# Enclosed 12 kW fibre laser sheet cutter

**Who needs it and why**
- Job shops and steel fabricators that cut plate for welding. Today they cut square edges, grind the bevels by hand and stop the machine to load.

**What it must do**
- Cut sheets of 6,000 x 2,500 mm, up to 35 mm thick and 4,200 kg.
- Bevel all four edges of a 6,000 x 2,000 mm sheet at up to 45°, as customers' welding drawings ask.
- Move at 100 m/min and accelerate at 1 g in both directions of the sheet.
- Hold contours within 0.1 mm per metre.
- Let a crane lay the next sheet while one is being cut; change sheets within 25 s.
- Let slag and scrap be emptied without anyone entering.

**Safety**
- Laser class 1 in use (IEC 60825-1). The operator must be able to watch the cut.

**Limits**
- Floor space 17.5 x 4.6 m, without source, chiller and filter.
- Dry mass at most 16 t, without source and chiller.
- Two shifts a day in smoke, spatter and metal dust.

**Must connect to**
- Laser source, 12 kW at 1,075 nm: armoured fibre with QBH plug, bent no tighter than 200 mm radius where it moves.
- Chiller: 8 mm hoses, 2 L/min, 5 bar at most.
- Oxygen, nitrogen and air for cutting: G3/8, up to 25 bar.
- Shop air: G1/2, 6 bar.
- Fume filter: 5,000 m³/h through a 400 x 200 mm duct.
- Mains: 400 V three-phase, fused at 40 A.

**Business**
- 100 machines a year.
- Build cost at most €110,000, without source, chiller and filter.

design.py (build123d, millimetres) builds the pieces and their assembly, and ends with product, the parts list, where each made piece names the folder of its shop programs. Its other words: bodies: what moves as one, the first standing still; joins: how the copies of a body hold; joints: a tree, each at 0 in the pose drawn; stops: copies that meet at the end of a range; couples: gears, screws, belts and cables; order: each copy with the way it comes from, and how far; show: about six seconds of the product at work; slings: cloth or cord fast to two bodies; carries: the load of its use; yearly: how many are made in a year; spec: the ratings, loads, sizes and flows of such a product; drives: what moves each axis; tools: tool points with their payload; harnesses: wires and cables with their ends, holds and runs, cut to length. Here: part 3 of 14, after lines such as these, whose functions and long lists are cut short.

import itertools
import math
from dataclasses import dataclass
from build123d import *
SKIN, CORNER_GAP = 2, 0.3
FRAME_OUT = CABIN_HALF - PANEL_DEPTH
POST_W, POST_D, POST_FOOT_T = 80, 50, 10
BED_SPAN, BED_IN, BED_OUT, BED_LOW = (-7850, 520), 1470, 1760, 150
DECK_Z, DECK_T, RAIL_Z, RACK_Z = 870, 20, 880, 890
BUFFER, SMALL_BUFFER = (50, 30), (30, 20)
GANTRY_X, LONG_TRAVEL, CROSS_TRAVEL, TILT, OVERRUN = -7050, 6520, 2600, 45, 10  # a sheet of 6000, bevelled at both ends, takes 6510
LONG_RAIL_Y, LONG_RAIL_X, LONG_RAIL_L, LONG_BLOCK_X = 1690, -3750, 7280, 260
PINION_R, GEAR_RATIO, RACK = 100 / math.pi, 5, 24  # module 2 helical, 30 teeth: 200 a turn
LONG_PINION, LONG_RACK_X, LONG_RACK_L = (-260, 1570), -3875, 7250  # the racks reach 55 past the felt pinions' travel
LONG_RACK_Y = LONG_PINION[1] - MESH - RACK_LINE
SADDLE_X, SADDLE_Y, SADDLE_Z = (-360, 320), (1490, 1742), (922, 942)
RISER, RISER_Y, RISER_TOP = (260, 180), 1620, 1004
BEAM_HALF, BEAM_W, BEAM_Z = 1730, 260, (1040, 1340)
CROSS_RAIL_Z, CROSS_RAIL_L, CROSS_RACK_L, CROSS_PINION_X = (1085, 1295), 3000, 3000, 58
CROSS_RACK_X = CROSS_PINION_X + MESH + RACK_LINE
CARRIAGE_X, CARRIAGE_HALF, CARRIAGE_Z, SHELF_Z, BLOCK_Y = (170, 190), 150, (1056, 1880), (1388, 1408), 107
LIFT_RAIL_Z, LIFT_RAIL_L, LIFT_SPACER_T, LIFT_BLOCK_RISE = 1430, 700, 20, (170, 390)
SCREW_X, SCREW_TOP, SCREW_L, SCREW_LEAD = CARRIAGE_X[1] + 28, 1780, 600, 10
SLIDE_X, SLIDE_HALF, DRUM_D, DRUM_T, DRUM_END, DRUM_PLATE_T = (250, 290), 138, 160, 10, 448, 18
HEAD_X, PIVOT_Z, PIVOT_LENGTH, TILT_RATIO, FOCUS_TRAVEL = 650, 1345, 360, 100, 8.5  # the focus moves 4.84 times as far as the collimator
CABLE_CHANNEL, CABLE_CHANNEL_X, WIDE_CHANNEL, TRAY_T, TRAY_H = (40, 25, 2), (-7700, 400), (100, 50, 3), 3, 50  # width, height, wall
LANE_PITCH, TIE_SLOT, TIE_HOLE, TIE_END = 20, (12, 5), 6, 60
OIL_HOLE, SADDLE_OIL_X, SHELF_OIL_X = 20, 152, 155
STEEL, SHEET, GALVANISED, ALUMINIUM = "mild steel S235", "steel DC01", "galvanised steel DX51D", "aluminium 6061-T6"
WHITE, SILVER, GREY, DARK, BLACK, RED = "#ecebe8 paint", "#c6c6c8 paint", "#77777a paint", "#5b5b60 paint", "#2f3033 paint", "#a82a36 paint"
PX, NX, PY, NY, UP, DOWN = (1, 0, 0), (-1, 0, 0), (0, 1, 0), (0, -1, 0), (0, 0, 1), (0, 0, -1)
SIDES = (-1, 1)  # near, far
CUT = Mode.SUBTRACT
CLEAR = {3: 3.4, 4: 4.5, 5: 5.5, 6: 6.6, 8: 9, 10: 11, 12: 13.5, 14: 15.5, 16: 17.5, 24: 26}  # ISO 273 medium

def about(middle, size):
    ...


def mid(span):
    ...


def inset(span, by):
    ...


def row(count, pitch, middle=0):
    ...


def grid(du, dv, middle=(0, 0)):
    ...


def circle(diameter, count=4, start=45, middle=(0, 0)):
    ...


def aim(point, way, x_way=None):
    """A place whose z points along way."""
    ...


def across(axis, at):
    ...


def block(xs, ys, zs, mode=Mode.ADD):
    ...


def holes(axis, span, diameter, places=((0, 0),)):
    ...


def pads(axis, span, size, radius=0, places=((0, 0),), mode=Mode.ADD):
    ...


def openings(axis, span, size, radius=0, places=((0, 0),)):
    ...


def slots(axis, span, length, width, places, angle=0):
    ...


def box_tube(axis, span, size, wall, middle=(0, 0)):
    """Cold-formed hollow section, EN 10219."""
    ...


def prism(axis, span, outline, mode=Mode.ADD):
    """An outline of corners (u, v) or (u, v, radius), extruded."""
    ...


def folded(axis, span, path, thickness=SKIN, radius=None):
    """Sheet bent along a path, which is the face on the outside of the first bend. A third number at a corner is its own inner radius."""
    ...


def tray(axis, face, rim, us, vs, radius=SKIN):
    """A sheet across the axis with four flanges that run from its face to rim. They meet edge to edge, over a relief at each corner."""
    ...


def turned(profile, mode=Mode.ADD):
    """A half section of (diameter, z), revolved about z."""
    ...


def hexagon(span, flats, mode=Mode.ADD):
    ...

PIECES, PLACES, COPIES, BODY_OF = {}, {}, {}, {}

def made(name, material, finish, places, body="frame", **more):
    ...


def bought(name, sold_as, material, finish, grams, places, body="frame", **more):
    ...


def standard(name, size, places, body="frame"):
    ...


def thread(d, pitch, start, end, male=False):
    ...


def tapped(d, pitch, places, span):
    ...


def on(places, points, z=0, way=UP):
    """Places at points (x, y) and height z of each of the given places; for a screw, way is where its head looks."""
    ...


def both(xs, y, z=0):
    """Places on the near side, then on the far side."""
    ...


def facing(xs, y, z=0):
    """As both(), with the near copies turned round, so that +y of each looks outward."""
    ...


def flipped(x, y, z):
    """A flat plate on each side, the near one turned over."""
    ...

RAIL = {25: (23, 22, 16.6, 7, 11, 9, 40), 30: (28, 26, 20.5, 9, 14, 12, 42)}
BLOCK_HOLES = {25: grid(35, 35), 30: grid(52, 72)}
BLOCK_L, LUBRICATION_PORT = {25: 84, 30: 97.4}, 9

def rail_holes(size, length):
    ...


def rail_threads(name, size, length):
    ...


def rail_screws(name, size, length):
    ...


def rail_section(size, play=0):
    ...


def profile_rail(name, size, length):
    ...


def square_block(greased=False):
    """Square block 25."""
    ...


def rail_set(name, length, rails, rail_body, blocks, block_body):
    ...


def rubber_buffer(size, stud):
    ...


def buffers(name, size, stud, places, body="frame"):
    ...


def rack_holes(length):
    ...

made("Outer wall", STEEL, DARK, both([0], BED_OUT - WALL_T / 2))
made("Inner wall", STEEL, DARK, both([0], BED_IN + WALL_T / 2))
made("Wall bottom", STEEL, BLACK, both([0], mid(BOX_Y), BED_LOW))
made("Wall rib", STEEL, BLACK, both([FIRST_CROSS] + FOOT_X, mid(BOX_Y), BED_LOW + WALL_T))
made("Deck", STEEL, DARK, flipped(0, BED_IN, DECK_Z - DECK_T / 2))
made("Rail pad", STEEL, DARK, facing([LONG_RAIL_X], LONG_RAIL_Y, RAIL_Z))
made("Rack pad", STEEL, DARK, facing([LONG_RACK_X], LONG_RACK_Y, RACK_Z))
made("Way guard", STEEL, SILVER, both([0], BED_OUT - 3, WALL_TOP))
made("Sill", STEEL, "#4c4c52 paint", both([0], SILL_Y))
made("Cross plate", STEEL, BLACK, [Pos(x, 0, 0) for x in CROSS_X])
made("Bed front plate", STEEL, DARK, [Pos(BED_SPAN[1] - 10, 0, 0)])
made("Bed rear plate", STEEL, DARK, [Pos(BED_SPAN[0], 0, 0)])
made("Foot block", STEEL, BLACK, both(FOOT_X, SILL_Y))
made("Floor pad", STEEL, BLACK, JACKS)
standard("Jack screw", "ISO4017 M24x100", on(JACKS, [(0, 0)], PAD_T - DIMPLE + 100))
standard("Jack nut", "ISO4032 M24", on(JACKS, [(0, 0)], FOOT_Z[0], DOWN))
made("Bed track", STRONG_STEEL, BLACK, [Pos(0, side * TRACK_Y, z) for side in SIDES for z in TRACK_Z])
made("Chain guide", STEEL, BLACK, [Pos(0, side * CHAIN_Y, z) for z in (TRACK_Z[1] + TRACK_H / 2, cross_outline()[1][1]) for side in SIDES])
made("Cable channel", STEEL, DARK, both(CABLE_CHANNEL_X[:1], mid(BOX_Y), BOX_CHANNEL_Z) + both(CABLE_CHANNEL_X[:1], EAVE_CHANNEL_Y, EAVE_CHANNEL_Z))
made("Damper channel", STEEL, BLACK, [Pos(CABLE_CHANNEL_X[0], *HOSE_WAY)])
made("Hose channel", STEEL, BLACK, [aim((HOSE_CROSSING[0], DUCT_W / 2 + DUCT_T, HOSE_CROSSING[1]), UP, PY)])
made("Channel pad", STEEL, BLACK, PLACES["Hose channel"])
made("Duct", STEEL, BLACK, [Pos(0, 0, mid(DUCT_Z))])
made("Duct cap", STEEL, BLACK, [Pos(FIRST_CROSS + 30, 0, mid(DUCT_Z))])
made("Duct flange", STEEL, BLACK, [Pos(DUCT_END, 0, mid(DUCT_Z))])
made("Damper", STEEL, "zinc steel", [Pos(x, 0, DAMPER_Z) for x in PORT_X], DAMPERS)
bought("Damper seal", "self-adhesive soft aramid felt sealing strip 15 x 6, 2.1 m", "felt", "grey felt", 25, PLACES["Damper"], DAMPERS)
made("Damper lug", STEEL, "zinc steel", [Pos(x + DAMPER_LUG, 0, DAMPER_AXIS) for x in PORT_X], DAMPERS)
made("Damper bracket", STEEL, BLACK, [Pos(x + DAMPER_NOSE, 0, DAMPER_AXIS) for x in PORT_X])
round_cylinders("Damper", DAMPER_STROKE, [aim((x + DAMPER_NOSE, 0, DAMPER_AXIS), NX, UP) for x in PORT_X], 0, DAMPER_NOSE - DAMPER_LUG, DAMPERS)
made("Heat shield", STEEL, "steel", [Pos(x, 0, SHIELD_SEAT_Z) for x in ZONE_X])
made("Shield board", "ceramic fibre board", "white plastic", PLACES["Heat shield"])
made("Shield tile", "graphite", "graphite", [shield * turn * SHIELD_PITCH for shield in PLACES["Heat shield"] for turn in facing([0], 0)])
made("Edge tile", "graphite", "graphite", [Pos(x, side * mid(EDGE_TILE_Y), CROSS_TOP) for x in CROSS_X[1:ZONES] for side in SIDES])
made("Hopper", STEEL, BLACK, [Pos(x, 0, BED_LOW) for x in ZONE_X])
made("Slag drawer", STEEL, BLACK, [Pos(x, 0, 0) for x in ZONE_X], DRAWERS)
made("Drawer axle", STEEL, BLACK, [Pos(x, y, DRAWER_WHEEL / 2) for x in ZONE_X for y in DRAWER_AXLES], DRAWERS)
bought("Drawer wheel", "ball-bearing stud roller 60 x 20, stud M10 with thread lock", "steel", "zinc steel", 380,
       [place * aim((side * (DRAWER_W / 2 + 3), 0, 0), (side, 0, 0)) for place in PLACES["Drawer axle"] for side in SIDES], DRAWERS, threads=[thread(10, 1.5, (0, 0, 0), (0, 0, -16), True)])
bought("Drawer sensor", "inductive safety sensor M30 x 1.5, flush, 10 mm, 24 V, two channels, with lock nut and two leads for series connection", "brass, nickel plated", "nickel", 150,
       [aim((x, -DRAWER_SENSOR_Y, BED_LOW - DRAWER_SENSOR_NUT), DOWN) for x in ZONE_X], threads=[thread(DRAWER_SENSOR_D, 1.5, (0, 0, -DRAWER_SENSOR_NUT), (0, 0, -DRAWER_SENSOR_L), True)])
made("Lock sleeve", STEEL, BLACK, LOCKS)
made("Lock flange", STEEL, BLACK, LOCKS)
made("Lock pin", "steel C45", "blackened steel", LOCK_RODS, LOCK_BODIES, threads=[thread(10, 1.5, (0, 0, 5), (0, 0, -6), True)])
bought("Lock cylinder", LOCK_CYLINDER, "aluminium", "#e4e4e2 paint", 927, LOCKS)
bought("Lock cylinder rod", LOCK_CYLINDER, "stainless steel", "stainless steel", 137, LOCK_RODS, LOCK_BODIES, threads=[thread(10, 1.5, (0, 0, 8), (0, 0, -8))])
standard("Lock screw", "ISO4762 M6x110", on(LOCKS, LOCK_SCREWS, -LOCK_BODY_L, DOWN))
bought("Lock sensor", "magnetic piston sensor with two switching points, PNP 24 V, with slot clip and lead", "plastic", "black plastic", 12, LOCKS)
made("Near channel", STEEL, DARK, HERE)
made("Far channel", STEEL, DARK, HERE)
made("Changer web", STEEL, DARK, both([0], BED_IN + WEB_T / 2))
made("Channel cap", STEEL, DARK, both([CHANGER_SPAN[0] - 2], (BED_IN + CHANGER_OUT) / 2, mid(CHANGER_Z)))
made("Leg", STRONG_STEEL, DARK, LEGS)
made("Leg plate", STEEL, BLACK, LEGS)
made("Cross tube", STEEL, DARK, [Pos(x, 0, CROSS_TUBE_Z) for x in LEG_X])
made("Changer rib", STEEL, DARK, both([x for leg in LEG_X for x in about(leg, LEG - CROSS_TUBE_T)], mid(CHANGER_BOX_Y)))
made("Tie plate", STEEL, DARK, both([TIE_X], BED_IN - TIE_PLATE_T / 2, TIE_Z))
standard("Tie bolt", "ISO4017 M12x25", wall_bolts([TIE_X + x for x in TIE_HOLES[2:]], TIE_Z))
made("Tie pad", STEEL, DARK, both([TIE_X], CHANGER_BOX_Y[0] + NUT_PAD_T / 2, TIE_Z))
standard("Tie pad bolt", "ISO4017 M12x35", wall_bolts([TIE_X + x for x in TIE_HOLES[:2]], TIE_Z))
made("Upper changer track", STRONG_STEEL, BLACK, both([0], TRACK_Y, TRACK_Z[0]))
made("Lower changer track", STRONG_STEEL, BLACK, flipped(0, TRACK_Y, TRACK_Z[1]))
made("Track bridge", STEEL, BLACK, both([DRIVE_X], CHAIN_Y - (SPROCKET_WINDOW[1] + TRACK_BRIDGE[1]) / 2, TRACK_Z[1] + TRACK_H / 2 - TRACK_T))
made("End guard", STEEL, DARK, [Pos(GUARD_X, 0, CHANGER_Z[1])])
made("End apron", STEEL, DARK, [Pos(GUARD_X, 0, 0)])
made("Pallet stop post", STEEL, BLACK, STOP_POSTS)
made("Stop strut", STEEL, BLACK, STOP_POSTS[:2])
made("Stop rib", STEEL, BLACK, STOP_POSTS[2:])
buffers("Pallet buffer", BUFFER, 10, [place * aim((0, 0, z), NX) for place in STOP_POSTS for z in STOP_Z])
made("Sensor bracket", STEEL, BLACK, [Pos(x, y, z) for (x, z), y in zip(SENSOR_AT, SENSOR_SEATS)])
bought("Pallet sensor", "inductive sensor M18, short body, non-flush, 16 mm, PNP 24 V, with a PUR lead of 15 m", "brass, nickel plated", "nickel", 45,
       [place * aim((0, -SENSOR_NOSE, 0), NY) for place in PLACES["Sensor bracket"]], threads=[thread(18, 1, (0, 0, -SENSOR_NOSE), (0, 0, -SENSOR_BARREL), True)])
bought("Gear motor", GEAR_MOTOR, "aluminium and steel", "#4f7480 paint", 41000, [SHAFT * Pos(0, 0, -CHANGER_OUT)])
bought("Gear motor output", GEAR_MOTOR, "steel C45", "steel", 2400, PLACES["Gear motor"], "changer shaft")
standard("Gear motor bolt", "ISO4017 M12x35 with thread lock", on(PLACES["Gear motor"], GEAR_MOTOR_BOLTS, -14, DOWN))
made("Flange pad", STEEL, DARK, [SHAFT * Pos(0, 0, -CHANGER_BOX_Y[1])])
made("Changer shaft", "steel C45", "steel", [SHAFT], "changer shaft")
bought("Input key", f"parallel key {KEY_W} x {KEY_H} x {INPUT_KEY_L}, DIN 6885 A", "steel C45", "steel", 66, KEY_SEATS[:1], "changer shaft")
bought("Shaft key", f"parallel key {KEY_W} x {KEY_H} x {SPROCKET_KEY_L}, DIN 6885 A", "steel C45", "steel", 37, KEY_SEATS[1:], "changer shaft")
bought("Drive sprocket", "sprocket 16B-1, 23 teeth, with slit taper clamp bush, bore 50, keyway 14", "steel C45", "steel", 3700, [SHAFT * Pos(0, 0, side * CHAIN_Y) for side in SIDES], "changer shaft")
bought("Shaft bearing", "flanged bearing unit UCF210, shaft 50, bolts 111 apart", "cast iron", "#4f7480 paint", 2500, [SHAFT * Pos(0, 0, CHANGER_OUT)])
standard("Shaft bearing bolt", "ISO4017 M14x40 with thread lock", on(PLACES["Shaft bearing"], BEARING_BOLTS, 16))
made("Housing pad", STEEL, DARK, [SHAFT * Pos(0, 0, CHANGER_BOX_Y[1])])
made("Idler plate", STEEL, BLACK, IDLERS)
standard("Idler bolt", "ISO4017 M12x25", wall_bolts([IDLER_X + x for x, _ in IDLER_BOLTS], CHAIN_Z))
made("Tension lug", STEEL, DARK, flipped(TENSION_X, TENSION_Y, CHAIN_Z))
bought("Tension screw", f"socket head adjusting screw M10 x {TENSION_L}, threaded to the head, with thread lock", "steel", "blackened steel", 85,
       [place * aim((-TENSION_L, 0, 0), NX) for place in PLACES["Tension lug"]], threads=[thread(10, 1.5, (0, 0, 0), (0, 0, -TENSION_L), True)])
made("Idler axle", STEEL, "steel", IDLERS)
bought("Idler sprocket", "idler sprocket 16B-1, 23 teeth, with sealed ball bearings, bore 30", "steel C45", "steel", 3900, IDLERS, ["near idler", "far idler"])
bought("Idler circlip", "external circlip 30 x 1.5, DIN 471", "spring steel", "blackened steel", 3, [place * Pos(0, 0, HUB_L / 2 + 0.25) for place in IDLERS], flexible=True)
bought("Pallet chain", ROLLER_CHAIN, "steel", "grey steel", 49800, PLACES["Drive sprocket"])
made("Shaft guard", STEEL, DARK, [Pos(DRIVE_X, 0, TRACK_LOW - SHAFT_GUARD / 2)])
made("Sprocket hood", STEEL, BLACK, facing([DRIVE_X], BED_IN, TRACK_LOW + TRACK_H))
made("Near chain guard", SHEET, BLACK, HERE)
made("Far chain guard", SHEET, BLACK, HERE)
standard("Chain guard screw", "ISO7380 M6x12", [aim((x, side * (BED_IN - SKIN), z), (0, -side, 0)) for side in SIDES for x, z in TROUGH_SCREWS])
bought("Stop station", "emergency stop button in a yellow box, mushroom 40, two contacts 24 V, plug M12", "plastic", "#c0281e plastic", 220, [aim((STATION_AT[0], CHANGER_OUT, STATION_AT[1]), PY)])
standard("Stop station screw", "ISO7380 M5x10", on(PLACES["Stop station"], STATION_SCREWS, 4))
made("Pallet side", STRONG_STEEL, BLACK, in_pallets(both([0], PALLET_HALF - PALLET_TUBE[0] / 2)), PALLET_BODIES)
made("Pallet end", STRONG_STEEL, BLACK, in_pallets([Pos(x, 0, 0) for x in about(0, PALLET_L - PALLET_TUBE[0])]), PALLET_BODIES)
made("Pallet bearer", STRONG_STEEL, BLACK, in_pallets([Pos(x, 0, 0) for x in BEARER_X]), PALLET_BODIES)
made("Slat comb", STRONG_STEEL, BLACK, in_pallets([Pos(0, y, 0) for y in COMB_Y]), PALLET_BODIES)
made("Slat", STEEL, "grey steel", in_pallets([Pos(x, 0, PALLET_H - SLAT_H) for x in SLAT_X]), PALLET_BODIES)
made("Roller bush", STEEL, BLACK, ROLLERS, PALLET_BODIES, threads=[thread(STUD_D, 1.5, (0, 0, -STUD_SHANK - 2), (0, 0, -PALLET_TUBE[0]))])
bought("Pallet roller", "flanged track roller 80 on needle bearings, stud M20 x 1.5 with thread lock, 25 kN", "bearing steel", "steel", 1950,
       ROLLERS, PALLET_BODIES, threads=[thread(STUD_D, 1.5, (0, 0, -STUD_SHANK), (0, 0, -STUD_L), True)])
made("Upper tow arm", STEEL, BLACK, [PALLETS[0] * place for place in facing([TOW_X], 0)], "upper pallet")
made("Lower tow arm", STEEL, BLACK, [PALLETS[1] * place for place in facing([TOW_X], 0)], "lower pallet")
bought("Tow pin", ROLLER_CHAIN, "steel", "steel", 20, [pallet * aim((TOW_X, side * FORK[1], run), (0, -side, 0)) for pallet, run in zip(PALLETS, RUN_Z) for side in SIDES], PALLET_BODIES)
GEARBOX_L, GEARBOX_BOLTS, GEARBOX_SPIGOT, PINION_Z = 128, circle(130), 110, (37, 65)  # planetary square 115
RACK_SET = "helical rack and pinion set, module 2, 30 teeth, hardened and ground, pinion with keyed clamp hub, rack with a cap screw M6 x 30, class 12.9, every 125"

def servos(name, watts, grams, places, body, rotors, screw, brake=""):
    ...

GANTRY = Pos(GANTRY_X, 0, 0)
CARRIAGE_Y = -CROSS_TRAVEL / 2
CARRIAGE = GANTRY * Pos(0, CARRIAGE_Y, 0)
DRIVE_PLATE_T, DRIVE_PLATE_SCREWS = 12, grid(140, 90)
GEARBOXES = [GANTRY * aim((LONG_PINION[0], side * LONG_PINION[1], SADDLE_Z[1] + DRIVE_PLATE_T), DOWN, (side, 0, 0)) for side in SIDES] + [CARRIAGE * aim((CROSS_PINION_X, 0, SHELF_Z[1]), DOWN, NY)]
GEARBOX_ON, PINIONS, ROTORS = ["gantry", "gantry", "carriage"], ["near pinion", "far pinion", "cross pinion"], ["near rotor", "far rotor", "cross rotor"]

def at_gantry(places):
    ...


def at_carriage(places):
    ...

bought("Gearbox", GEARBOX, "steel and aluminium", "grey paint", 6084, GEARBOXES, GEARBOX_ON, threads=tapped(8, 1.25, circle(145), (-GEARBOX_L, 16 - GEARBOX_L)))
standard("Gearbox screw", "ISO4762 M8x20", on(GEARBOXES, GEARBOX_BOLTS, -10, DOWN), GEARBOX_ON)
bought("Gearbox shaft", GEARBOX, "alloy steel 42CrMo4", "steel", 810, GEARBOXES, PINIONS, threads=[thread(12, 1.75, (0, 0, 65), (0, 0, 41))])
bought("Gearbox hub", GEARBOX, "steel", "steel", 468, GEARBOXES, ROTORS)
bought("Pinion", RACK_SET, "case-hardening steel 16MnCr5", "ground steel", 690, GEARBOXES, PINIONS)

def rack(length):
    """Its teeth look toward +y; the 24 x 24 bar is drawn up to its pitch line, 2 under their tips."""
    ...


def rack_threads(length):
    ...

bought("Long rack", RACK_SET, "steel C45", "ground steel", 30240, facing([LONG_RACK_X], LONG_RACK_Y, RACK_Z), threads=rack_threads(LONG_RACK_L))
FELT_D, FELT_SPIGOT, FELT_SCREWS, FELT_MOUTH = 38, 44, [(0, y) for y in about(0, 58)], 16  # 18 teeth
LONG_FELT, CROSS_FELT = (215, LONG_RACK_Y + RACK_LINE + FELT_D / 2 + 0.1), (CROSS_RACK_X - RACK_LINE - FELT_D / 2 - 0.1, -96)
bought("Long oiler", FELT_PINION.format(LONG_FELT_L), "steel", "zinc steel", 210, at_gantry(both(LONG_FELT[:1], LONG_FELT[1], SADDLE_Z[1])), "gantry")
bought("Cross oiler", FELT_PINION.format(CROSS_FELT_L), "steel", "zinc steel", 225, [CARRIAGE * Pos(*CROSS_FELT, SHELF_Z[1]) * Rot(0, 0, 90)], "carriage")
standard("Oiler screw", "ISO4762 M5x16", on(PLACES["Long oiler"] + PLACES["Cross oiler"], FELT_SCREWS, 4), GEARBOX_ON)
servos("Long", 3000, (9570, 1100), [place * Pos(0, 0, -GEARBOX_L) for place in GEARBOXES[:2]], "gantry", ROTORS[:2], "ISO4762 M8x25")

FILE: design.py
servos("Cross", 1500, (5829, 690), [GEARBOXES[2] * Pos(0, 0, -GEARBOX_L)], "carriage", ROTORS[2], "ISO4762 M8x25")


# ======== Long axis: rails, saddles, stops and bellows

LONG_RAIL = f"profile rail and carriage 30, flanged, {LONG_RAIL_L} long, 38.7 kN, {rail_screws('Long', 30, LONG_RAIL_L)}"
RISER_PLATE, RISER_PLATE_T, RISER_BOLTS = (340, 216), 18, grid(300, 160)
WAY_W, WAY_H, WAY_FOLD, WAY_FOLDS, WAY_PLATE_T = SADDLE_Y[1] - SADDLE_Y[0], 94, 18, 220, 4
WAY_Y, LONG_STOP_Y, LONG_STOP_RISE = mid(SADDLE_Y), 1605, 42
SADDLE_ENDS = [GANTRY_X + x for x in inset(SADDLE_X, -WAY_PLATE_T)]
WAY_ENDS = inset(BED_SPAN, 10 + WAY_PLATE_T)


def make_long_rail():
    return profile_rail("Long", 30, LONG_RAIL_L)
bought("Long rail", LONG_RAIL, "bearing steel", "ground steel", 34000, both([LONG_RAIL_X], LONG_RAIL_Y, RAIL_Z), threads=rail_threads("Long", 30, LONG_RAIL_L))


def make_long_block():
    """Flange block 30."""
    top = RAIL[30][6]
    with BuildPart() as carriage:
        pads("Z", (top - 16, top), (70, 90))
        pads("Z", (6, top - 2), (BLOCK_L[30], 58))
        prism("X", about(0, BLOCK_L[30]), rail_section(30, 0.15), CUT)
        holes("Z", (top - 16, top), 10, BLOCK_HOLES[30])
    return carriage.part
bought("Long block", LONG_RAIL, "bearing steel", "ground steel", 1090, at_gantry(both((-LONG_BLOCK_X, LONG_BLOCK_X), LONG_RAIL_Y, RAIL_Z)), "gantry", threads=tapped(10, 1.5, BLOCK_HOLES[30], (42, 26)))
standard("Saddle screw", "ISO4762 M10x35", on(PLACES["Long block"], BLOCK_HOLES[30], SADDLE_Z[1] - RAIL_Z), "gantry")


def make_saddle():
    through, pinion = about(0, SADDLE_Z[1] - SADDLE_Z[0]), (LONG_PINION[0], LONG_PINION[1] - WAY_Y)
    with BuildPart() as saddle:
        block(SADDLE_X, about(0, WAY_W), through)
        holes("Z", through, CLEAR[10], [(side * LONG_BLOCK_X + x, LONG_RAIL_Y - WAY_Y + y) for side in SIDES for x, y in BLOCK_HOLES[30]])
        holes("Z", through, 80, [pinion])
        holes("Z", through, 10, [(pinion[0] + x, pinion[1] + y) for x, y in DRIVE_PLATE_SCREWS])
        holes("Z", through, 140, [(0, RISER_Y - WAY_Y)])
        holes("Z", through, FELT_SPIGOT, [(LONG_FELT[0], LONG_FELT[1] - WAY_Y)])
        holes("Z", through, 5, [(LONG_FELT[0], LONG_FELT[1] - WAY_Y + y) for _, y in FELT_SCREWS])
        slots("Z", through, 2 * OIL_HOLE, OIL_HOLE, [(side * (SADDLE_OIL_X + OIL_HOLE / 2), LONG_RAIL_Y - WAY_Y) for side in SIDES])
    return saddle.part
made("Saddle", STEEL, WHITE, at_gantry(flipped(0, WAY_Y, mid(SADDLE_Z))), "gantry")


def make_riser():
    with BuildPart() as riser:
        box_tube("Z", (SADDLE_Z[1], RISER_TOP), RISER, 8)
    return riser.part
made("Riser", STEEL, WHITE, at_gantry(both([0], RISER_Y)), "gantry")


def make_riser_plate():
    with BuildPart() as plate:
        pads("Z", (0, RISER_PLATE_T), RISER_PLATE, 10)
        holes("Z", (0, RISER_PLATE_T), 12, RISER_BOLTS)
        holes("Z", (0, RISER_PLATE_T), 140)
    return plate.part
made("Riser plate", STEEL, WHITE, at_gantry(both([0], RISER_Y, RISER_TOP)), "gantry")


def make_drive_plate():
    """Its slots set the pinion's mesh."""
    through = (0, DRIVE_PLATE_T)
    with BuildPart() as plate:
        pads("Z", through, (176, 130), 8)
        holes("Z", through, GEARBOX_SPIGOT)
        holes("Z", through, 8, GEARBOX_BOLTS)
        slots("Z", through, 15, CLEAR[10], DRIVE_PLATE_SCREWS, 90)
    return plate.part
made("Drive plate", STEEL, "blackened steel", at_gantry(both([LONG_PINION[0]], LONG_PINION[1], SADDLE_Z[1])), "gantry")
standard("Drive plate screw", "ISO4762 M10x30", on(PLACES["Drive plate"], DRIVE_PLATE_SCREWS, DRIVE_PLATE_T), "gantry")


def way_places(xs):
    """Across each way, with +y outward."""
    return facing(xs, WAY_Y, DECK_Z)


def make_saddle_end():
    through = about(0, WAY_PLATE_T)
    with BuildPart() as plate:
        block(through, about(0, WAY_W), (4, WAY_H))
        openings("X", through, (38, 96), 2, [(LONG_RACK_Y - WAY_Y, 0)])
        openings("X", through, (62, 84), 2, [(LONG_RAIL_Y - WAY_Y, 0)])
    return plate.part
made("Saddle end", STEEL, WHITE, way_places(inset(SADDLE_ENDS, WAY_PLATE_T / 2)), "gantry")


def make_way_end():
    with BuildPart() as plate:
        block(about(0, WAY_PLATE_T), about(0, WAY_W), (0, WAY_H))
    return plate.part
made("Way end", STEEL, DARK, way_places(inset(WAY_ENDS, -WAY_PLATE_T / 2)))

LONG_STOPS = [Pos(x, side * LONG_STOP_Y, DECK_Z) * Rot(0, 0, turn) for side in SIDES
              for x, turn in ((SADDLE_ENDS[0] - OVERRUN - BUFFER[1], 180), (SADDLE_ENDS[1] + LONG_TRAVEL + OVERRUN + BUFFER[1], 0))]


def make_long_stop():
    with BuildPart() as stop:
        block((0, 30), about(0, 70), (0, LONG_STOP_RISE + 26))
        holes("X", (0, 30), 10, [(0, LONG_STOP_RISE)])
    return stop.part
made("Long stop", STEEL, DARK, LONG_STOPS)


def make_long_buffer():
    return rubber_buffer(BUFFER, 10)
buffers("Long buffer", BUFFER, 10, [place * aim((0, 0, LONG_STOP_RISE), NX) for place in LONG_STOPS])


def pleated(axis, length, folds, section, fold=WAY_FOLD):
    """A concertina from 0 to length; section(depth) is its outline at that depth into a fold. Its thin cloth is drawn thicker."""
    outlines = [across(axis, length * k / (2 * folds)) * Wire.make_polygon(section(fold * (k % 2))) for k in range(2 * folds + 1)]
    with BuildPart() as bellows:
        add(Solid.make_loft(outlines, ruled=True), clean=False)
    return bellows.part


def way_section(depth):
    half, top, cloth = WAY_W / 2 - depth, WAY_H - depth, 2
    return [(-half, 1), (-half, top), (half, top), (half, 1), (half - cloth, 1), (half - cloth, top - cloth), (cloth - half, top - cloth), (cloth - half, 1)]


def make_front_bellows():
    return pleated("X", WAY_ENDS[1] - SADDLE_ENDS[1], WAY_FOLDS, way_section)


def make_rear_bellows():
    return pleated("X", SADDLE_ENDS[0] - WAY_ENDS[0], WAY_FOLDS, way_section)
WAY_COVER = f"bellows way cover {WAY_W} x {WAY_H}, 400 to 7300 long, self-adhesive hook-and-loop ends"
bought("Front bellows", WAY_COVER, "rubber coated fabric", "black rubber", 5200, both([SADDLE_ENDS[1]], WAY_Y, DECK_Z), flexible=True)
bought("Rear bellows", WAY_COVER, "rubber coated fabric", "black rubber", 1300, both([WAY_ENDS[0]], WAY_Y, DECK_Z), flexible=True)


# ======== Beam and cross axis

BEAM_FACE, BEAM_WALL, BEAM_FRONT_WALL, BEAM_RIB, BEAM_END_T = BEAM_W / 2, 8, 14, 6, 10
COVER_W, COVER_Z, COVER_SCREWS = 800, (985, 1410), grid(150, 160, (0, mid(BEAM_Z)))
HOOD_BACK, HOOD_TOP, CHEEK_T = 85, 1400, 16  # the cross bellows cover the beam's face and the rack
TOP_GUIDE_X, TOP_GUIDE_Z = (BEAM_FACE - 10, BEAM_FACE - 4), 1380  # the two ribs of the beam on which they ride, and behind which they hook
LOW_GUIDE_X, LOW_GUIDE_Z, GUIDE_HOOK = (BEAM_FACE + 5, BEAM_FACE + 9), (BEAM_Z[0] + 4, 1057), 7
SHOCK_D, SHOCK_L, SHOCK_OUT, CROSS_STOP = 25, 110, 27, (40, 80, 38)  # 100 kg at 2 m/s and the drive's peak push give 280 J, so 13 kN over the stroke of 25
CROSS_STOP_Y = CROSS_TRAVEL / 2 + OVERRUN + CARRIAGE_HALF + CHEEK_T + SHOCK_OUT
CROSS_STOP_SCREWS = [(15, z) for z in about(mid(BEAM_Z), 56)]
CROSS_TRAY_X, CROSS_TRAY_Z, CROSS_TRAY_HALF, CROSS_TRAY_SCREWS = (-340, -BEAM_FACE), 1296, 1480, [(y, 1320) for y in row(5, 700)]
MAST_AT, MAST_SCREWS, MAST_FOOT_T = (-65, 1570), grid(90, 120), 8


def make_beam():
    span = (-BEAM_HALF, BEAM_HALF)
    cell_x = ((BEAM_WALL - BEAM_FACE, -BEAM_RIB / 2), (BEAM_RIB / 2, BEAM_FACE - BEAM_FRONT_WALL))
    cell_h = (BEAM_Z[1] - BEAM_Z[0] - 2 * BEAM_WALL - BEAM_RIB) / 2
    front, rack_strip = (BEAM_FACE - BEAM_FRONT_WALL, BEAM_FACE), (BEAM_Z[1] - BEAM_FRONT_WALL, BEAM_Z[1])
    with BuildPart() as beam:
        pads("Y", span, (BEAM_W, BEAM_Z[1] - BEAM_Z[0]), 4, [(0, mid(BEAM_Z))])
        for xs in cell_x:
            openings("Y", span, (xs[1] - xs[0], cell_h), 6, [(mid(xs), z) for z in about(mid(BEAM_Z), cell_h + BEAM_RIB)])
        block((CROSS_RACK_X - RACK / 2, front[0]), span, rack_strip)
        block(TOP_GUIDE_X, span, (BEAM_Z[1], TOP_GUIDE_Z))
        block((BEAM_FACE, LOW_GUIDE_X[1]), span, (LOW_GUIDE_Z[0], LOW_GUIDE_Z[0] + 4))
        block(LOW_GUIDE_X, span, LOW_GUIDE_Z)
        holes("Z", rack_strip, 6, [(CROSS_RACK_X, y) for y, _ in rack_holes(CROSS_RACK_L)])
        holes("X", front, 6, [(y, z) for z in CROSS_RAIL_Z for y, _ in rail_holes(25, CROSS_RAIL_L)])
        holes("X", front, 8, [(side * (CROSS_STOP_Y + y), z) for side in SIDES for y, z in CROSS_STOP_SCREWS])
        holes("X", (-BEAM_FACE, BEAM_WALL - BEAM_FACE), 6, CROSS_TRAY_SCREWS)
        holes("Z", (BEAM_Z[1] - BEAM_WALL, BEAM_Z[1]), 6, [(MAST_AT[0] + x, MAST_AT[1] + y) for x, y in MAST_SCREWS])
    return beam.part
made("Beam", ALUMINIUM, "aluminium", [GANTRY], "gantry")


def make_beam_foot():
    with BuildPart() as foot:
        pads("Z", (-RISER_PLATE_T, 0), RISER_PLATE, 10)
        holes("Z", (-RISER_PLATE_T, 0), CLEAR[12], RISER_BOLTS)
    return foot.part
made("Beam foot", ALUMINIUM, "aluminium", at_gantry(both([0], RISER_Y, BEAM_Z[0])), "gantry")
standard("Beam screw", "ISO4762 M12x40", on(PLACES["Beam foot"], RISER_BOLTS), "gantry")


def make_beam_end():
    through = about(0, BEAM_END_T)
    with BuildPart() as plate:
        block((-BEAM_FACE - 10, CARRIAGE_X[1]), through, (BEAM_Z[0], HOOD_TOP))
        holes("Y", through, 6, COVER_SCREWS)
    return plate.part
made("Beam end", ALUMINIUM, "aluminium", at_gantry(both([0], BEAM_HALF + BEAM_END_T / 2)), "gantry")


def make_gantry_cover():
    with BuildPart() as cover:
        tray("Y", SKIN, -18, about(0, COVER_W), COVER_Z)
        holes("Y", (0, SKIN), CLEAR[6], COVER_SCREWS)
    return cover.part
made("Gantry cover", SHEET, WHITE, at_gantry(facing([0], BEAM_HALF + BEAM_END_T)), "gantry")
standard("Gantry cover screw", "ISO7380 M6x12", [place * aim((x, SKIN, z), PY) for place in PLACES["Gantry cover"] for x, z in COVER_SCREWS], "gantry")


def make_cross_rail():
    return profile_rail("Cross", 25, CROSS_RAIL_L)


def make_cross_block():
    return square_block()
rail_set("Cross", CROSS_RAIL_L, at_gantry([aim((BEAM_FACE, 0, z), PX) for z in CROSS_RAIL_Z]), "gantry",
         at_carriage([aim((BEAM_FACE, side * BLOCK_Y, z), PX) for z in CROSS_RAIL_Z for side in SIDES]), "carriage")


def make_cross_rack():
    """The play of its screw holes sets the pinion's mesh."""
    return rack(CROSS_RACK_L)
bought("Cross rack", RACK_SET, "steel C45", "ground steel", 12500, [GANTRY * aim((CROSS_RACK_X, 0, BEAM_Z[1]), UP, PY)], "gantry", threads=rack_threads(CROSS_RACK_L))


def make_cross_stop():
    """Stands on the beam's face, z outward; the buffer looks along -x."""
    with BuildPart() as stop:
        length, width, height = CROSS_STOP
        block((0, length), about(0, width), (0, height))
        holes("X", (0, length), SHOCK_D, [(0, height / 2)])  # M25 x 1.5
        screws = [(y, z - mid(BEAM_Z)) for y, z in CROSS_STOP_SCREWS]
        holes("Z", (0, height), CLEAR[8], screws)
        holes("Z", (18, height), 15, screws)
    return stop.part

made("Cross stop", ALUMINIUM, "aluminium", at_gantry([aim((BEAM_FACE, side * CROSS_STOP_Y, mid(BEAM_Z)), PX, (0, side, 0)) for side in SIDES]), "gantry")
standard("Cross stop screw", "ISO4762 M8x30", on(PLACES["Cross stop"], [(y, z - mid(BEAM_Z)) for y, z in CROSS_STOP_SCREWS], 18), "gantry")


def make_cross_buffer():
    """Drawn as one with its rod."""
    with BuildPart() as buffer:
        turned([(0, 2 - SHOCK_L), (SHOCK_D, 2 - SHOCK_L), (SHOCK_D, -4), (8, -4), (8, SHOCK_OUT - 6), (22, SHOCK_OUT - 6), (22, SHOCK_OUT), (0, SHOCK_OUT)])
        hexagon((-CROSS_STOP[0] - 8, -CROSS_STOP[0]), 30)
    return buffer.part


bought("Cross buffer", "hydraulic shock absorber M25 x 1.5, stroke 25, 340 J in an emergency stop, with button and lock nut", "steel", "blackened steel", 320,
       [place * aim((0, 0, CROSS_STOP[2] / 2), NX) for place in PLACES["Cross stop"]], "gantry", threads=[thread(SHOCK_D, 1.5, (0, 0, -CROSS_STOP[0]), (0, 0, -4), True)])


def hood_section(depth):
    """The stiffener in each fold rides on the beam's two guide ribs and hooks behind them; the hooks are drawn as one with the cloth."""
    front, top, cloth, foot = CARRIAGE_X[1] - depth, HOOD_TOP - depth, 2, LOW_GUIDE_Z[1]
    upper, lower, tip, heel = TOP_GUIDE_X[0] - 1.5, LOW_GUIDE_X[0] - 1.5, TOP_GUIDE_Z - GUIDE_HOOK, LOW_GUIDE_X[1]
    return [(front, foot + depth), (front, top), (HOOD_BACK, top), (HOOD_BACK, top - cloth),
            (upper - cloth, top - cloth), (upper - cloth, tip), (upper, tip), (upper, top - cloth), (front - cloth, top - cloth), (front - cloth, foot + depth + cloth),
            (heel, foot + cloth), (lower - cloth, foot + cloth), (lower - cloth, foot - GUIDE_HOOK), (lower, foot - GUIDE_HOOK), (lower, foot), (heel, foot)]


CROSS_COVER = "bellows way cover, angled 350 x 105, 225 to 2900 long, a hooked PVC stiffener in each fold, self-adhesive hook-and-loop ends"
CHEEKS, CROSS_FOLDS = about(CARRIAGE_Y, 2 * (CARRIAGE_HALF + CHEEK_T)), 90


def make_near_bellows():
    return pleated("Y", BEAM_HALF + CHEEKS[0], CROSS_FOLDS, hood_section)
bought("Near bellows", CROSS_COVER, "rubber coated fabric", "black rubber", 2400, [GANTRY * Pos(0, -BEAM_HALF, 0)], "gantry", flexible=True)


def make_far_bellows():
    return pleated("Y", BEAM_HALF - CHEEKS[1], CROSS_FOLDS, hood_section)
bought("Far bellows", CROSS_COVER, "rubber coated fabric", "black rubber", 2400, [GANTRY * Pos(0, CHEEKS[1], 0)], "gantry", flexible=True)


# ---- Drag chains, bent to the fibre's radius of 200: inside height and width, link height and width, pitch. With the axes at home they lie in their trays.

DRAG_R, DRAG_FOOT, DRAG_STUB, DRAG_GAP = 200, 60, 30, OVERRUN + 2
FIXED_TIE, LONG_TIE, CROSS_TIE, FOOT_SCREW, BRACKET_SCREW, BRACKET_T = 40, 80, 70, 15, 43, 2.5  # behind the first and the last link
LONG_DRAG, CROSS_DRAG = (45, 150, 64, 176, 67), (35, 125, 50, 145, 56)
LONG_TRAY_Y, LONG_TRAY_Z, LONG_TRAY_X = (1655, FRAME_OUT - POST_D), 1445, (-7540, -3580)
LONG_BEND_X, LONG_LYING = GANTRY_X - 495, 51 * LONG_DRAG[4]
CROSS_DRAG_X, CROSS_BEND_Y, CROSS_LYING = -212, CARRIAGE_Y - 205, 25 * CROSS_DRAG[4]
LONG_FIXED = aim((LONG_BEND_X + LONG_LYING, mid(LONG_TRAY_Y), LONG_TRAY_Z + TRAY_T), UP, NX)  # x of a chain's end runs toward its bend
CROSS_FIXED = GANTRY * aim((CROSS_DRAG_X, CROSS_BEND_Y + CROSS_LYING, CROSS_TRAY_Z + TRAY_T), UP, NY)
LONG_CHAIN = f"drag chain 45 x 150 inside, R {DRAG_R}, travel {LONG_TRAVEL}, with end brackets"
CROSS_CHAIN = f"drag chain 35 x 125 inside, R {DRAG_R}, travel {CROSS_TRAVEL}, with end brackets"
MOTOR_LANE_X, MOTOR_TIE_Y, MOTOR_HOLE, MOTOR_HOLE_Y = -304, (-1080, 1400), (28, 160), 1230  # the long motors' cables lie behind the cross chain


def drag_floor(size):
    return (size[2] - size[0]) / 2


def drag_lanes(size):
    return row(size[1] // LANE_PITCH, LANE_PITCH)


def drag_slots(size, behind):
    """Tie slots on both sides of each lane."""
    return [(-behind, y) for y in row(len(drag_lanes(size)) + 1, LANE_PITCH)]


def drag_screws(size, behind):
    return [(-behind, y) for y in about(0, size[3] - 12)]


def seen_from(place, end, points):
    """Points (x, y) of a chain's end, in the coordinates of the piece at that place."""
    return [tuple((place.inverse() * end * Pos(x, y, 0)).position)[:2] for x, y in points]


LONG_MOVING = LONG_FIXED * Pos(LONG_LYING - DRAG_STUB, 0, 2 * DRAG_R + drag_floor(LONG_DRAG))
CROSS_MOVING = CROSS_FIXED * Pos(CROSS_LYING - DRAG_STUB, 0, 2 * DRAG_R + drag_floor(CROSS_DRAG))


def drag_chain(size, bend_x):
    """The first link begins at x = 0, behind it the foot with its comb for the ties. The links are drawn as one."""
    inner_h, inner_w, link_h, link_w, pitch = size
    axis_z, foot = link_h / 2 + DRAG_R, (0, drag_floor(size))
    with BuildPart() as chain:
        for height, width, mode in ((link_h, link_w, Mode.ADD), (inner_h, inner_w, CUT)):
            with BuildSketch(Plane.XZ):
                with Locations((bend_x, axis_z)):
                    Circle(DRAG_R + height / 2)
                    Circle(DRAG_R - height / 2, mode=CUT)
                    Rectangle(2 * DRAG_R, 4 * DRAG_R, align=(Align.MAX, Align.CENTER), mode=CUT)
                for length, z in ((bend_x, axis_z - DRAG_R), (DRAG_STUB, axis_z + DRAG_R)):
                    with Locations((bend_x, z)):
                        Rectangle(length, height, align=(Align.MAX, Align.CENTER))
            extrude(amount=width / 2, both=True, mode=mode)
        openings("Z", (0, link_h), (0.55 * pitch, inner_w), 0, [(pitch * (k + 0.5), 0) for k in range(bend_x // pitch)])  # windows between the cross bars
        links = int(math.pi * DRAG_R / pitch)
        with Locations(*[Pos(bend_x, 0, axis_z) * Rot(0, 180 * (k + 0.5) / links - 90, 0) * Pos(DRAG_R, 0, 0) for k in range(links)]):
            Box(1.5 * link_h, inner_w, 0.45 * pitch, mode=CUT)
        block((-DRAG_FOOT, 0), about(0, link_w), foot)
        block(about(-FIXED_TIE, 20), about(0, inner_w), (0, foot[1] - 3), CUT)
        slots("Z", foot, *TIE_SLOT, drag_slots(size, FIXED_TIE))
        holes("Z", foot, CLEAR[5], drag_screws(size, FOOT_SCREW))
    return chain.part


def drag_bracket(size):
    """The moving end: its cheeks take the last link between them."""
    inner_h, link_w, back = size[0], size[3], -BRACKET_SCREW - 12
    with BuildPart() as bracket:
        for side in SIDES:
            inside, outside = side * (link_w / 2 + 0.2), side * (link_w / 2 + 0.2 + BRACKET_T)
            prism("Y", (inside, outside), [(back, 0), (DRAG_STUB, 0, 15), (DRAG_STUB, inner_h, 15), (-30, inner_h), (back, 10)])
            block((back, -DRAG_GAP), (side * (link_w / 2 - 12), outside), (0, BRACKET_T))
        block((-30, -DRAG_GAP), about(0, link_w + 1), (inner_h - BRACKET_T, inner_h))
        holes("Z", (0, BRACKET_T), CLEAR[5], drag_screws(size, BRACKET_SCREW))
    return bracket.part


def make_long_drag_chain():
    return drag_chain(LONG_DRAG, LONG_LYING)
bought("Long drag chain", LONG_CHAIN, "pa6 glass filled", "black plastic", 14500, [LONG_FIXED])
standard("Long drag chain screw", "ISO4762 M5x16", on([LONG_FIXED], drag_screws(LONG_DRAG, FOOT_SCREW), drag_floor(LONG_DRAG)))


def make_long_chain_bracket():
    return drag_bracket(LONG_DRAG)
bought("Long chain bracket", LONG_CHAIN, "steel", "zinc steel", 210, [LONG_MOVING], "gantry")


def make_cross_drag_chain():
    return drag_chain(CROSS_DRAG, CROSS_LYING)
bought("Cross drag chain", CROSS_CHAIN, "pa6 glass filled", "black plastic", 4400, [CROSS_FIXED], "gantry")
standard("Cross drag chain screw", "ISO4762 M5x16 with thread lock", on([CROSS_FIXED], drag_screws(CROSS_DRAG, FOOT_SCREW), drag_floor(CROSS_DRAG)), "gantry")
standard("Cross drag chain nut", "ISO4032 M5", on([CROSS_FIXED], drag_screws(CROSS_DRAG, FOOT_SCREW), -TRAY_T, DOWN), "gantry")


def make_cross_chain_bracket():
    return drag_bracket(CROSS_DRAG)
bought("Cross chain bracket", CROSS_CHAIN, "steel", "zinc steel", 170, [CROSS_MOVING], "carriage")
standard("Chain bracket screw", "ISO4762 M5x8 with thread lock",
         on([LONG_MOVING], drag_screws(LONG_DRAG, BRACKET_SCREW), BRACKET_T) + on([CROSS_MOVING], drag_screws(CROSS_DRAG, BRACKET_SCREW), BRACKET_T),
         ["gantry", "carriage"])


def make_cross_tray():
    (back, front), floor = CROSS_TRAY_X, (CROSS_TRAY_Z, CROSS_TRAY_Z + TRAY_T)
    with BuildPart() as trough:
        folded("Y", about(0, 2 * CROSS_TRAY_HALF), [(back, CROSS_TRAY_Z + 25), (back, CROSS_TRAY_Z), (front, CROSS_TRAY_Z), (front, BEAM_Z[1] - 4)], TRAY_T, 4)
        holes("X", (front - TRAY_T, front), CLEAR[6], CROSS_TRAY_SCREWS)
        holes("Z", floor, CLEAR[5], seen_from(GANTRY, CROSS_FIXED, drag_screws(CROSS_DRAG, FOOT_SCREW)))
        openings("Z", floor, MOTOR_HOLE, 10, [(MOTOR_LANE_X, side * MOTOR_HOLE_Y) for side in SIDES])
        slots("Z", floor, *TIE_SLOT, [(x, y) for x in about(MOTOR_LANE_X, LANE_PITCH) for y in MOTOR_TIE_Y], 90)
    return trough.part
made("Cross tray", "aluminium 5052-H32", WHITE, [GANTRY], "gantry")
standard("Cross tray screw", "ISO7380 M6x12 with thread lock", at_gantry([aim((CROSS_TRAY_X[1] - TRAY_T, y, z), NX) for y, z in CROSS_TRAY_SCREWS]), "gantry")

MAST_TRAY_T, MAST_TRAY_Z, RAMP_X, RAMP_Y, RAMP_R, RAMP_TIE_Z = 8, LONG_MOVING.position.Z, (-330, -135), 1500, 140, 1500
MAST = [GANTRY * Pos(*MAST_AT, 0)]


def make_mast_foot():
    span = (BEAM_Z[1], BEAM_Z[1] + MAST_FOOT_T)
    with BuildPart() as foot:
        pads("Z", span, (115, 145), 8)
        holes("Z", span, CLEAR[6], MAST_SCREWS)
    return foot.part
made("Mast foot", STEEL, WHITE, MAST, "gantry")
standard("Mast screw", "ISO4762 M6x16", on(MAST, MAST_SCREWS, BEAM_Z[1] + MAST_FOOT_T), "gantry")


def make_mast():
    with BuildPart() as mast:
        box_tube("Z", (BEAM_Z[1] + MAST_FOOT_T, MAST_TRAY_Z - MAST_TRAY_T), (80, 80), 3)
    return mast.part
made("Mast", STEEL, WHITE, MAST, "gantry")


def make_mast_tray():
    """Carries the long drag chain's moving end, and leads the lines over a round back down to the cross tray."""
    top, ramp, slot = (MAST_TRAY_Z - MAST_TRAY_T, MAST_TRAY_Z), (RAMP_Y, RAMP_Y + MAST_TRAY_T), (2 * MAST_TRAY_T, MAST_TRAY_T)
    back, front, outer, inner = LONG_MOVING.position.X - GANTRY_X + DRAG_GAP, MAST_AT[0] + 50, LONG_TRAY_Y[1] - 10, LONG_TRAY_Y[0] + 5
    with BuildPart() as trough:
        folded("X", RAMP_X, [(outer, top[1]), (RAMP_Y, top[1]), (RAMP_Y, RAMP_TIE_Z - 40)], MAST_TRAY_T, RAMP_R)
        prism("Z", top, [(back, outer, 5), (back, inner, 5), (front - 100, inner, 5), (front - 100, MAST_AT[1] - 50, 8), (front, MAST_AT[1] - 50, 8), (front, outer, 100)])
        holes("Z", top, 5, seen_from(GANTRY, LONG_MOVING, drag_screws(LONG_DRAG, BRACKET_SCREW)))
        holes("Z", top, 50, [MAST_AT])
        slots("Z", top, *slot, seen_from(GANTRY, LONG_MOVING, drag_slots(LONG_DRAG, LONG_TIE)))
        slots("Y", ramp, *slot, [(x, RAMP_TIE_Z) for x in [*about(MOTOR_LANE_X, LANE_PITCH), *(CROSS_DRAG_X + y for _, y in drag_slots(CROSS_DRAG, 0))]], 90)
    return trough.part
made("Mast tray", STEEL, WHITE, [GANTRY], "gantry")


# ======== Carriage and lift: an aluminium weldment, milled after welding

CARRIAGE_TRAY_T, UPSTAND_Y, UPSTAND_TIE_Z, TRAY_TIE = 5, 55, 1880, (-40, 15)
HOOD_TIE_X, HOOD_SIDE_TIE, CONDUIT_SLOTS = (195, 275), (210, 1790), about(0, 36)
GUSSET_T, GUSSET_Y, SHELF_BACK, GUSSET_TOP = 12, 130, -20, CROSS_MOVING.position.Z - CARRIAGE_TRAY_T
CARRIAGE_TRAY_SCREWS = [(x, side * GUSSET_Y) for x in (85, 145) for side in SIDES]
LIFT_MOTOR_Z = CARRIAGE_Z[1] + 15
LIFT_RAIL_HOLES = [(side * BLOCK_Y, LIFT_RAIL_Z + z) for side in SIDES for z, _ in rail_holes(25, LIFT_RAIL_L)]
LIFT_STOPS = [(side * BLOCK_Y, z) for side in SIDES for z in about(LIFT_RAIL_Z, LIFT_RAIL_L + 20)]
LIFT_RANGE = (LIFT_RAIL_Z - LIFT_RAIL_L / 2 - (PIVOT_Z + LIFT_BLOCK_RISE[0] - BLOCK_L[25] / 2), LIFT_RAIL_Z + LIFT_RAIL_L / 2 - (PIVOT_Z + LIFT_BLOCK_RISE[1] + BLOCK_L[25] / 2))
CROSS_BLOCK_HOLES = [(side * BLOCK_Y + y, z + dz) for z in CROSS_RAIL_Z for side in SIDES for y, dz in BLOCK_HOLES[25]]
FREE_END_Z = SCREW_TOP - SCREW_L - 10
SUPPORT_HOLES = grid(54, 15, (0, SCREW_TOP + 15.5)) + [(y, FREE_END_Z) for y in about(0, 54)]  # BK 15 base, BF 15 base
LIFT_HOOD_Z, LIFT_HOOD_FRONT, LIFT_HOOD_SCREWS = (1570, 2070), 300, [(mid(CARRIAGE_X), z) for z in (1610, 1840)]
SCREW_AXIS = CARRIAGE * aim((SCREW_X, 0, SCREW_TOP), DOWN, PY)  # z runs down from the fixed bearing's shoulder, -y toward the carriage
NUT_Z, NUT_SCREWS = (PIVOT_Z + 255, PIVOT_Z + 305), [circle(50, 1, angle)[0] for angle in (30, 150, 210, 330)]
NUT_BLOCK_SCREWS = grid(70, 28, (0, mid(NUT_Z) - PIVOT_Z))
BALL_SCREW = f"ball screw and nut 20 x {SCREW_LEAD}, thread {SCREW_L} long, 11 kN"
FIXED_SUPPORT = "fixed bearing block for a ball screw, bore 15, with collar and lock nut, 70 x 48, axis 28 high"


def make_carriage_plate():
    with BuildPart() as plate:
        block(CARRIAGE_X, about(0, 2 * CARRIAGE_HALF), CARRIAGE_Z)
        holes("X", CARRIAGE_X, CLEAR[6], CROSS_BLOCK_HOLES)
        holes("X", (CARRIAGE_X[1] - 7, CARRIAGE_X[1]), 11, CROSS_BLOCK_HOLES)
        holes("X", CARRIAGE_X, 6, LIFT_RAIL_HOLES + LIFT_STOPS + SUPPORT_HOLES)
        for side in SIDES:
            holes("Y", (side * CARRIAGE_HALF, side * (CARRIAGE_HALF - 14)), 6, LIFT_HOOD_SCREWS)
    return plate.part
made("Carriage plate", ALUMINIUM, "aluminium", [CARRIAGE], "carriage")
standard("Carriage screw", "ISO4762 M6x20", at_carriage([aim((CARRIAGE_X[1] - 7, y, z), PX) for y, z in CROSS_BLOCK_HOLES]), "carriage")


def make_carriage_shelf():
    with BuildPart() as shelf:
        block((SHELF_BACK, CARRIAGE_X[0]), about(0, 2 * CARRIAGE_HALF), SHELF_Z)
        holes("Z", SHELF_Z, GEARBOX_SPIGOT, [(CROSS_PINION_X, 0)])
        holes("Z", SHELF_Z, 8, [(CROSS_PINION_X + x, y) for x, y in GEARBOX_BOLTS])
        holes("Z", SHELF_Z, OIL_HOLE, [(SHELF_OIL_X, 0)])
        holes("Z", SHELF_Z, FELT_SPIGOT, [CROSS_FELT])
        holes("Z", SHELF_Z, 5, seen_from(CARRIAGE, PLACES["Cross oiler"][0], FELT_SCREWS))
    return shelf.part
made("Carriage shelf", ALUMINIUM, "aluminium", [CARRIAGE], "carriage")


def make_carriage_gusset():
    with BuildPart() as gusset:
        prism("Y", about(0, GUSSET_T), [(SHELF_BACK + 10, SHELF_Z[1]), (CARRIAGE_X[0], SHELF_Z[1]), (CARRIAGE_X[0], GUSSET_TOP), (65, GUSSET_TOP)])
        holes("Z", (GUSSET_TOP - 16, GUSSET_TOP), 6, [(x, 0) for x, _ in CARRIAGE_TRAY_SCREWS[::2]])
        holes("Y", about(0, GUSSET_T), 70, [(95, 1490), (110, 1610)])
    return gusset.part
made("Carriage gusset", ALUMINIUM, "aluminium", at_carriage(both([0], GUSSET_Y)), "carriage")


def make_carriage_cheek():
    """Takes the cross bellows and the buffer's blow, which it leads into plate and shelf."""
    through, face, low, top = about(0, CHEEK_T), BEAM_FACE + 3, LOW_GUIDE_Z[1] + 3, TOP_GUIDE_Z + 3
    with BuildPart() as cheek:
        prism("Y", through, [(face, low), (CARRIAGE_X[1], low), (CARRIAGE_X[1], SHELF_Z[1]), (HOOD_BACK, SHELF_Z[1]), (HOOD_BACK, top), (face, top)])
        openings("Y", through, (50, 50), 0, [(BEAM_FACE, z) for z in CROSS_RAIL_Z])
    return cheek.part
made("Carriage cheek", ALUMINIUM, "aluminium", at_carriage(both([0], CARRIAGE_HALF + CHEEK_T / 2)), "carriage")


def make_lift_motor_plate():
    span = (CARRIAGE_Z[1], LIFT_MOTOR_Z)
    with BuildPart() as plate:
        block((CARRIAGE_X[0] - 10, SCREW_X + 48), about(0, 2 * SLIDE_HALF), span)
        holes("Z", span, 70, [(SCREW_X, 0)])  # servo 80 input
        holes("Z", span, 6, circle(90, middle=(SCREW_X, 0)))
    return plate.part
made("Lift motor plate", ALUMINIUM, "aluminium", [CARRIAGE], "carriage")


def make_carriage_tray():
    """Carries the cross drag chain's moving end; from its upstand the lines go on to the lift motor and over the hood."""
    span, upstand, sides = (GUSSET_TOP, GUSSET_TOP + CARRIAGE_TRAY_T), (UPSTAND_Y, UPSTAND_Y + CARRIAGE_TRAY_T), about(CROSS_DRAG_X, 156)
    near_edge, front, half = CROSS_MOVING.position.Y - CARRIAGE_Y + DRAG_GAP, CARRIAGE_X[0] - 10, GUSSET_Y + 12
    with BuildPart() as trough:
        folded("X", sides, [(near_edge, span[0]), (upstand[1], span[0]), (upstand[1], UPSTAND_TIE_Z + 20)], CARRIAGE_TRAY_T, 8)
        prism("Z", span, [(sides[1], near_edge), (65, -half), (front, -half, 5), (front, half, 5), (65, half), (sides[1] + 30, -10), (sides[1], -10)])
        holes("Z", span, CLEAR[6], CARRIAGE_TRAY_SCREWS)
        holes("Z", span, 5, seen_from(CARRIAGE, CROSS_MOVING, drag_screws(CROSS_DRAG, BRACKET_SCREW)))
        holes("Z", span, 110, [(CROSS_PINION_X, 0)])
        openings("Z", span, (MOTOR_HOLE[0], 105), 10, [(CROSS_DRAG_X + drag_lanes(CROSS_DRAG)[3], -33)])  # down to the cross motor
        slots("Z", span, *TIE_SLOT, [(TRAY_TIE[0], y) for y in about(TRAY_TIE[1], LANE_PITCH)])
        slots("Z", span, *TIE_SLOT, seen_from(CARRIAGE, CROSS_MOVING, drag_slots(CROSS_DRAG, CROSS_TIE)), 90)
        slots("Y", upstand, *TIE_SLOT, [(CROSS_DRAG_X + y, UPSTAND_TIE_Z) for _, y in drag_slots(CROSS_DRAG, 0)], 90)
    return trough.part
made("Carriage tray", "aluminium 5052-H32", "aluminium", [CARRIAGE], "carriage")
standard("Carriage tray screw", "ISO4762 M6x16", on([CARRIAGE], CARRIAGE_TRAY_SCREWS, GUSSET_TOP + CARRIAGE_TRAY_T), "carriage")


def make_lift_spacer():
    with BuildPart() as spacer:
        pads("Z", (-LIFT_SPACER_T, 0), (LIFT_RAIL_L, 30))
        holes("Z", (-LIFT_SPACER_T, 0), CLEAR[6], rail_holes(25, LIFT_RAIL_L))
    return spacer.part
LIFT_RAILS = at_carriage([aim((CARRIAGE_X[1] + LIFT_SPACER_T, side * BLOCK_Y, LIFT_RAIL_Z), PX, UP) for side in SIDES])
made("Lift spacer", "aluminium tooling plate", "aluminium", LIFT_RAILS, "carriage")


def make_lift_rail():
    return profile_rail("Lift", 25, LIFT_RAIL_L)


def make_lift_block():
    """On each rail the two grease nipples face each other."""
    return square_block(greased=True)
rail_set("Lift", LIFT_RAIL_L, LIFT_RAILS, "carriage",
         [place * Pos(PIVOT_Z + rise - LIFT_RAIL_Z, 0, 0) * Rot(0, 0, turn) for place in LIFT_RAILS for rise, turn in zip(LIFT_BLOCK_RISE, (0, 180))], "lift")


def make_lift_stop():
    with BuildPart() as stop:
        pads("Z", (0, 45), (36, 20))
        holes("Z", (0, 45), CLEAR[6])
        holes("Z", (35, 45), 11)
    return stop.part
made("Lift stop", ALUMINIUM, "aluminium", at_carriage([aim((CARRIAGE_X[1], y, z), PX) for y, z in LIFT_STOPS]), "carriage")
standard("Lift stop screw", "ISO4762 M6x50", on(PLACES["Lift stop"], [(0, 0)], 35), "carriage")


def support_block(span, screws):
    block(about(0, 70), (-28, 10), span)
    block(about(0, 40), (-28, 20), span)
    holes("Y", (-28, 10), CLEAR[6], screws)
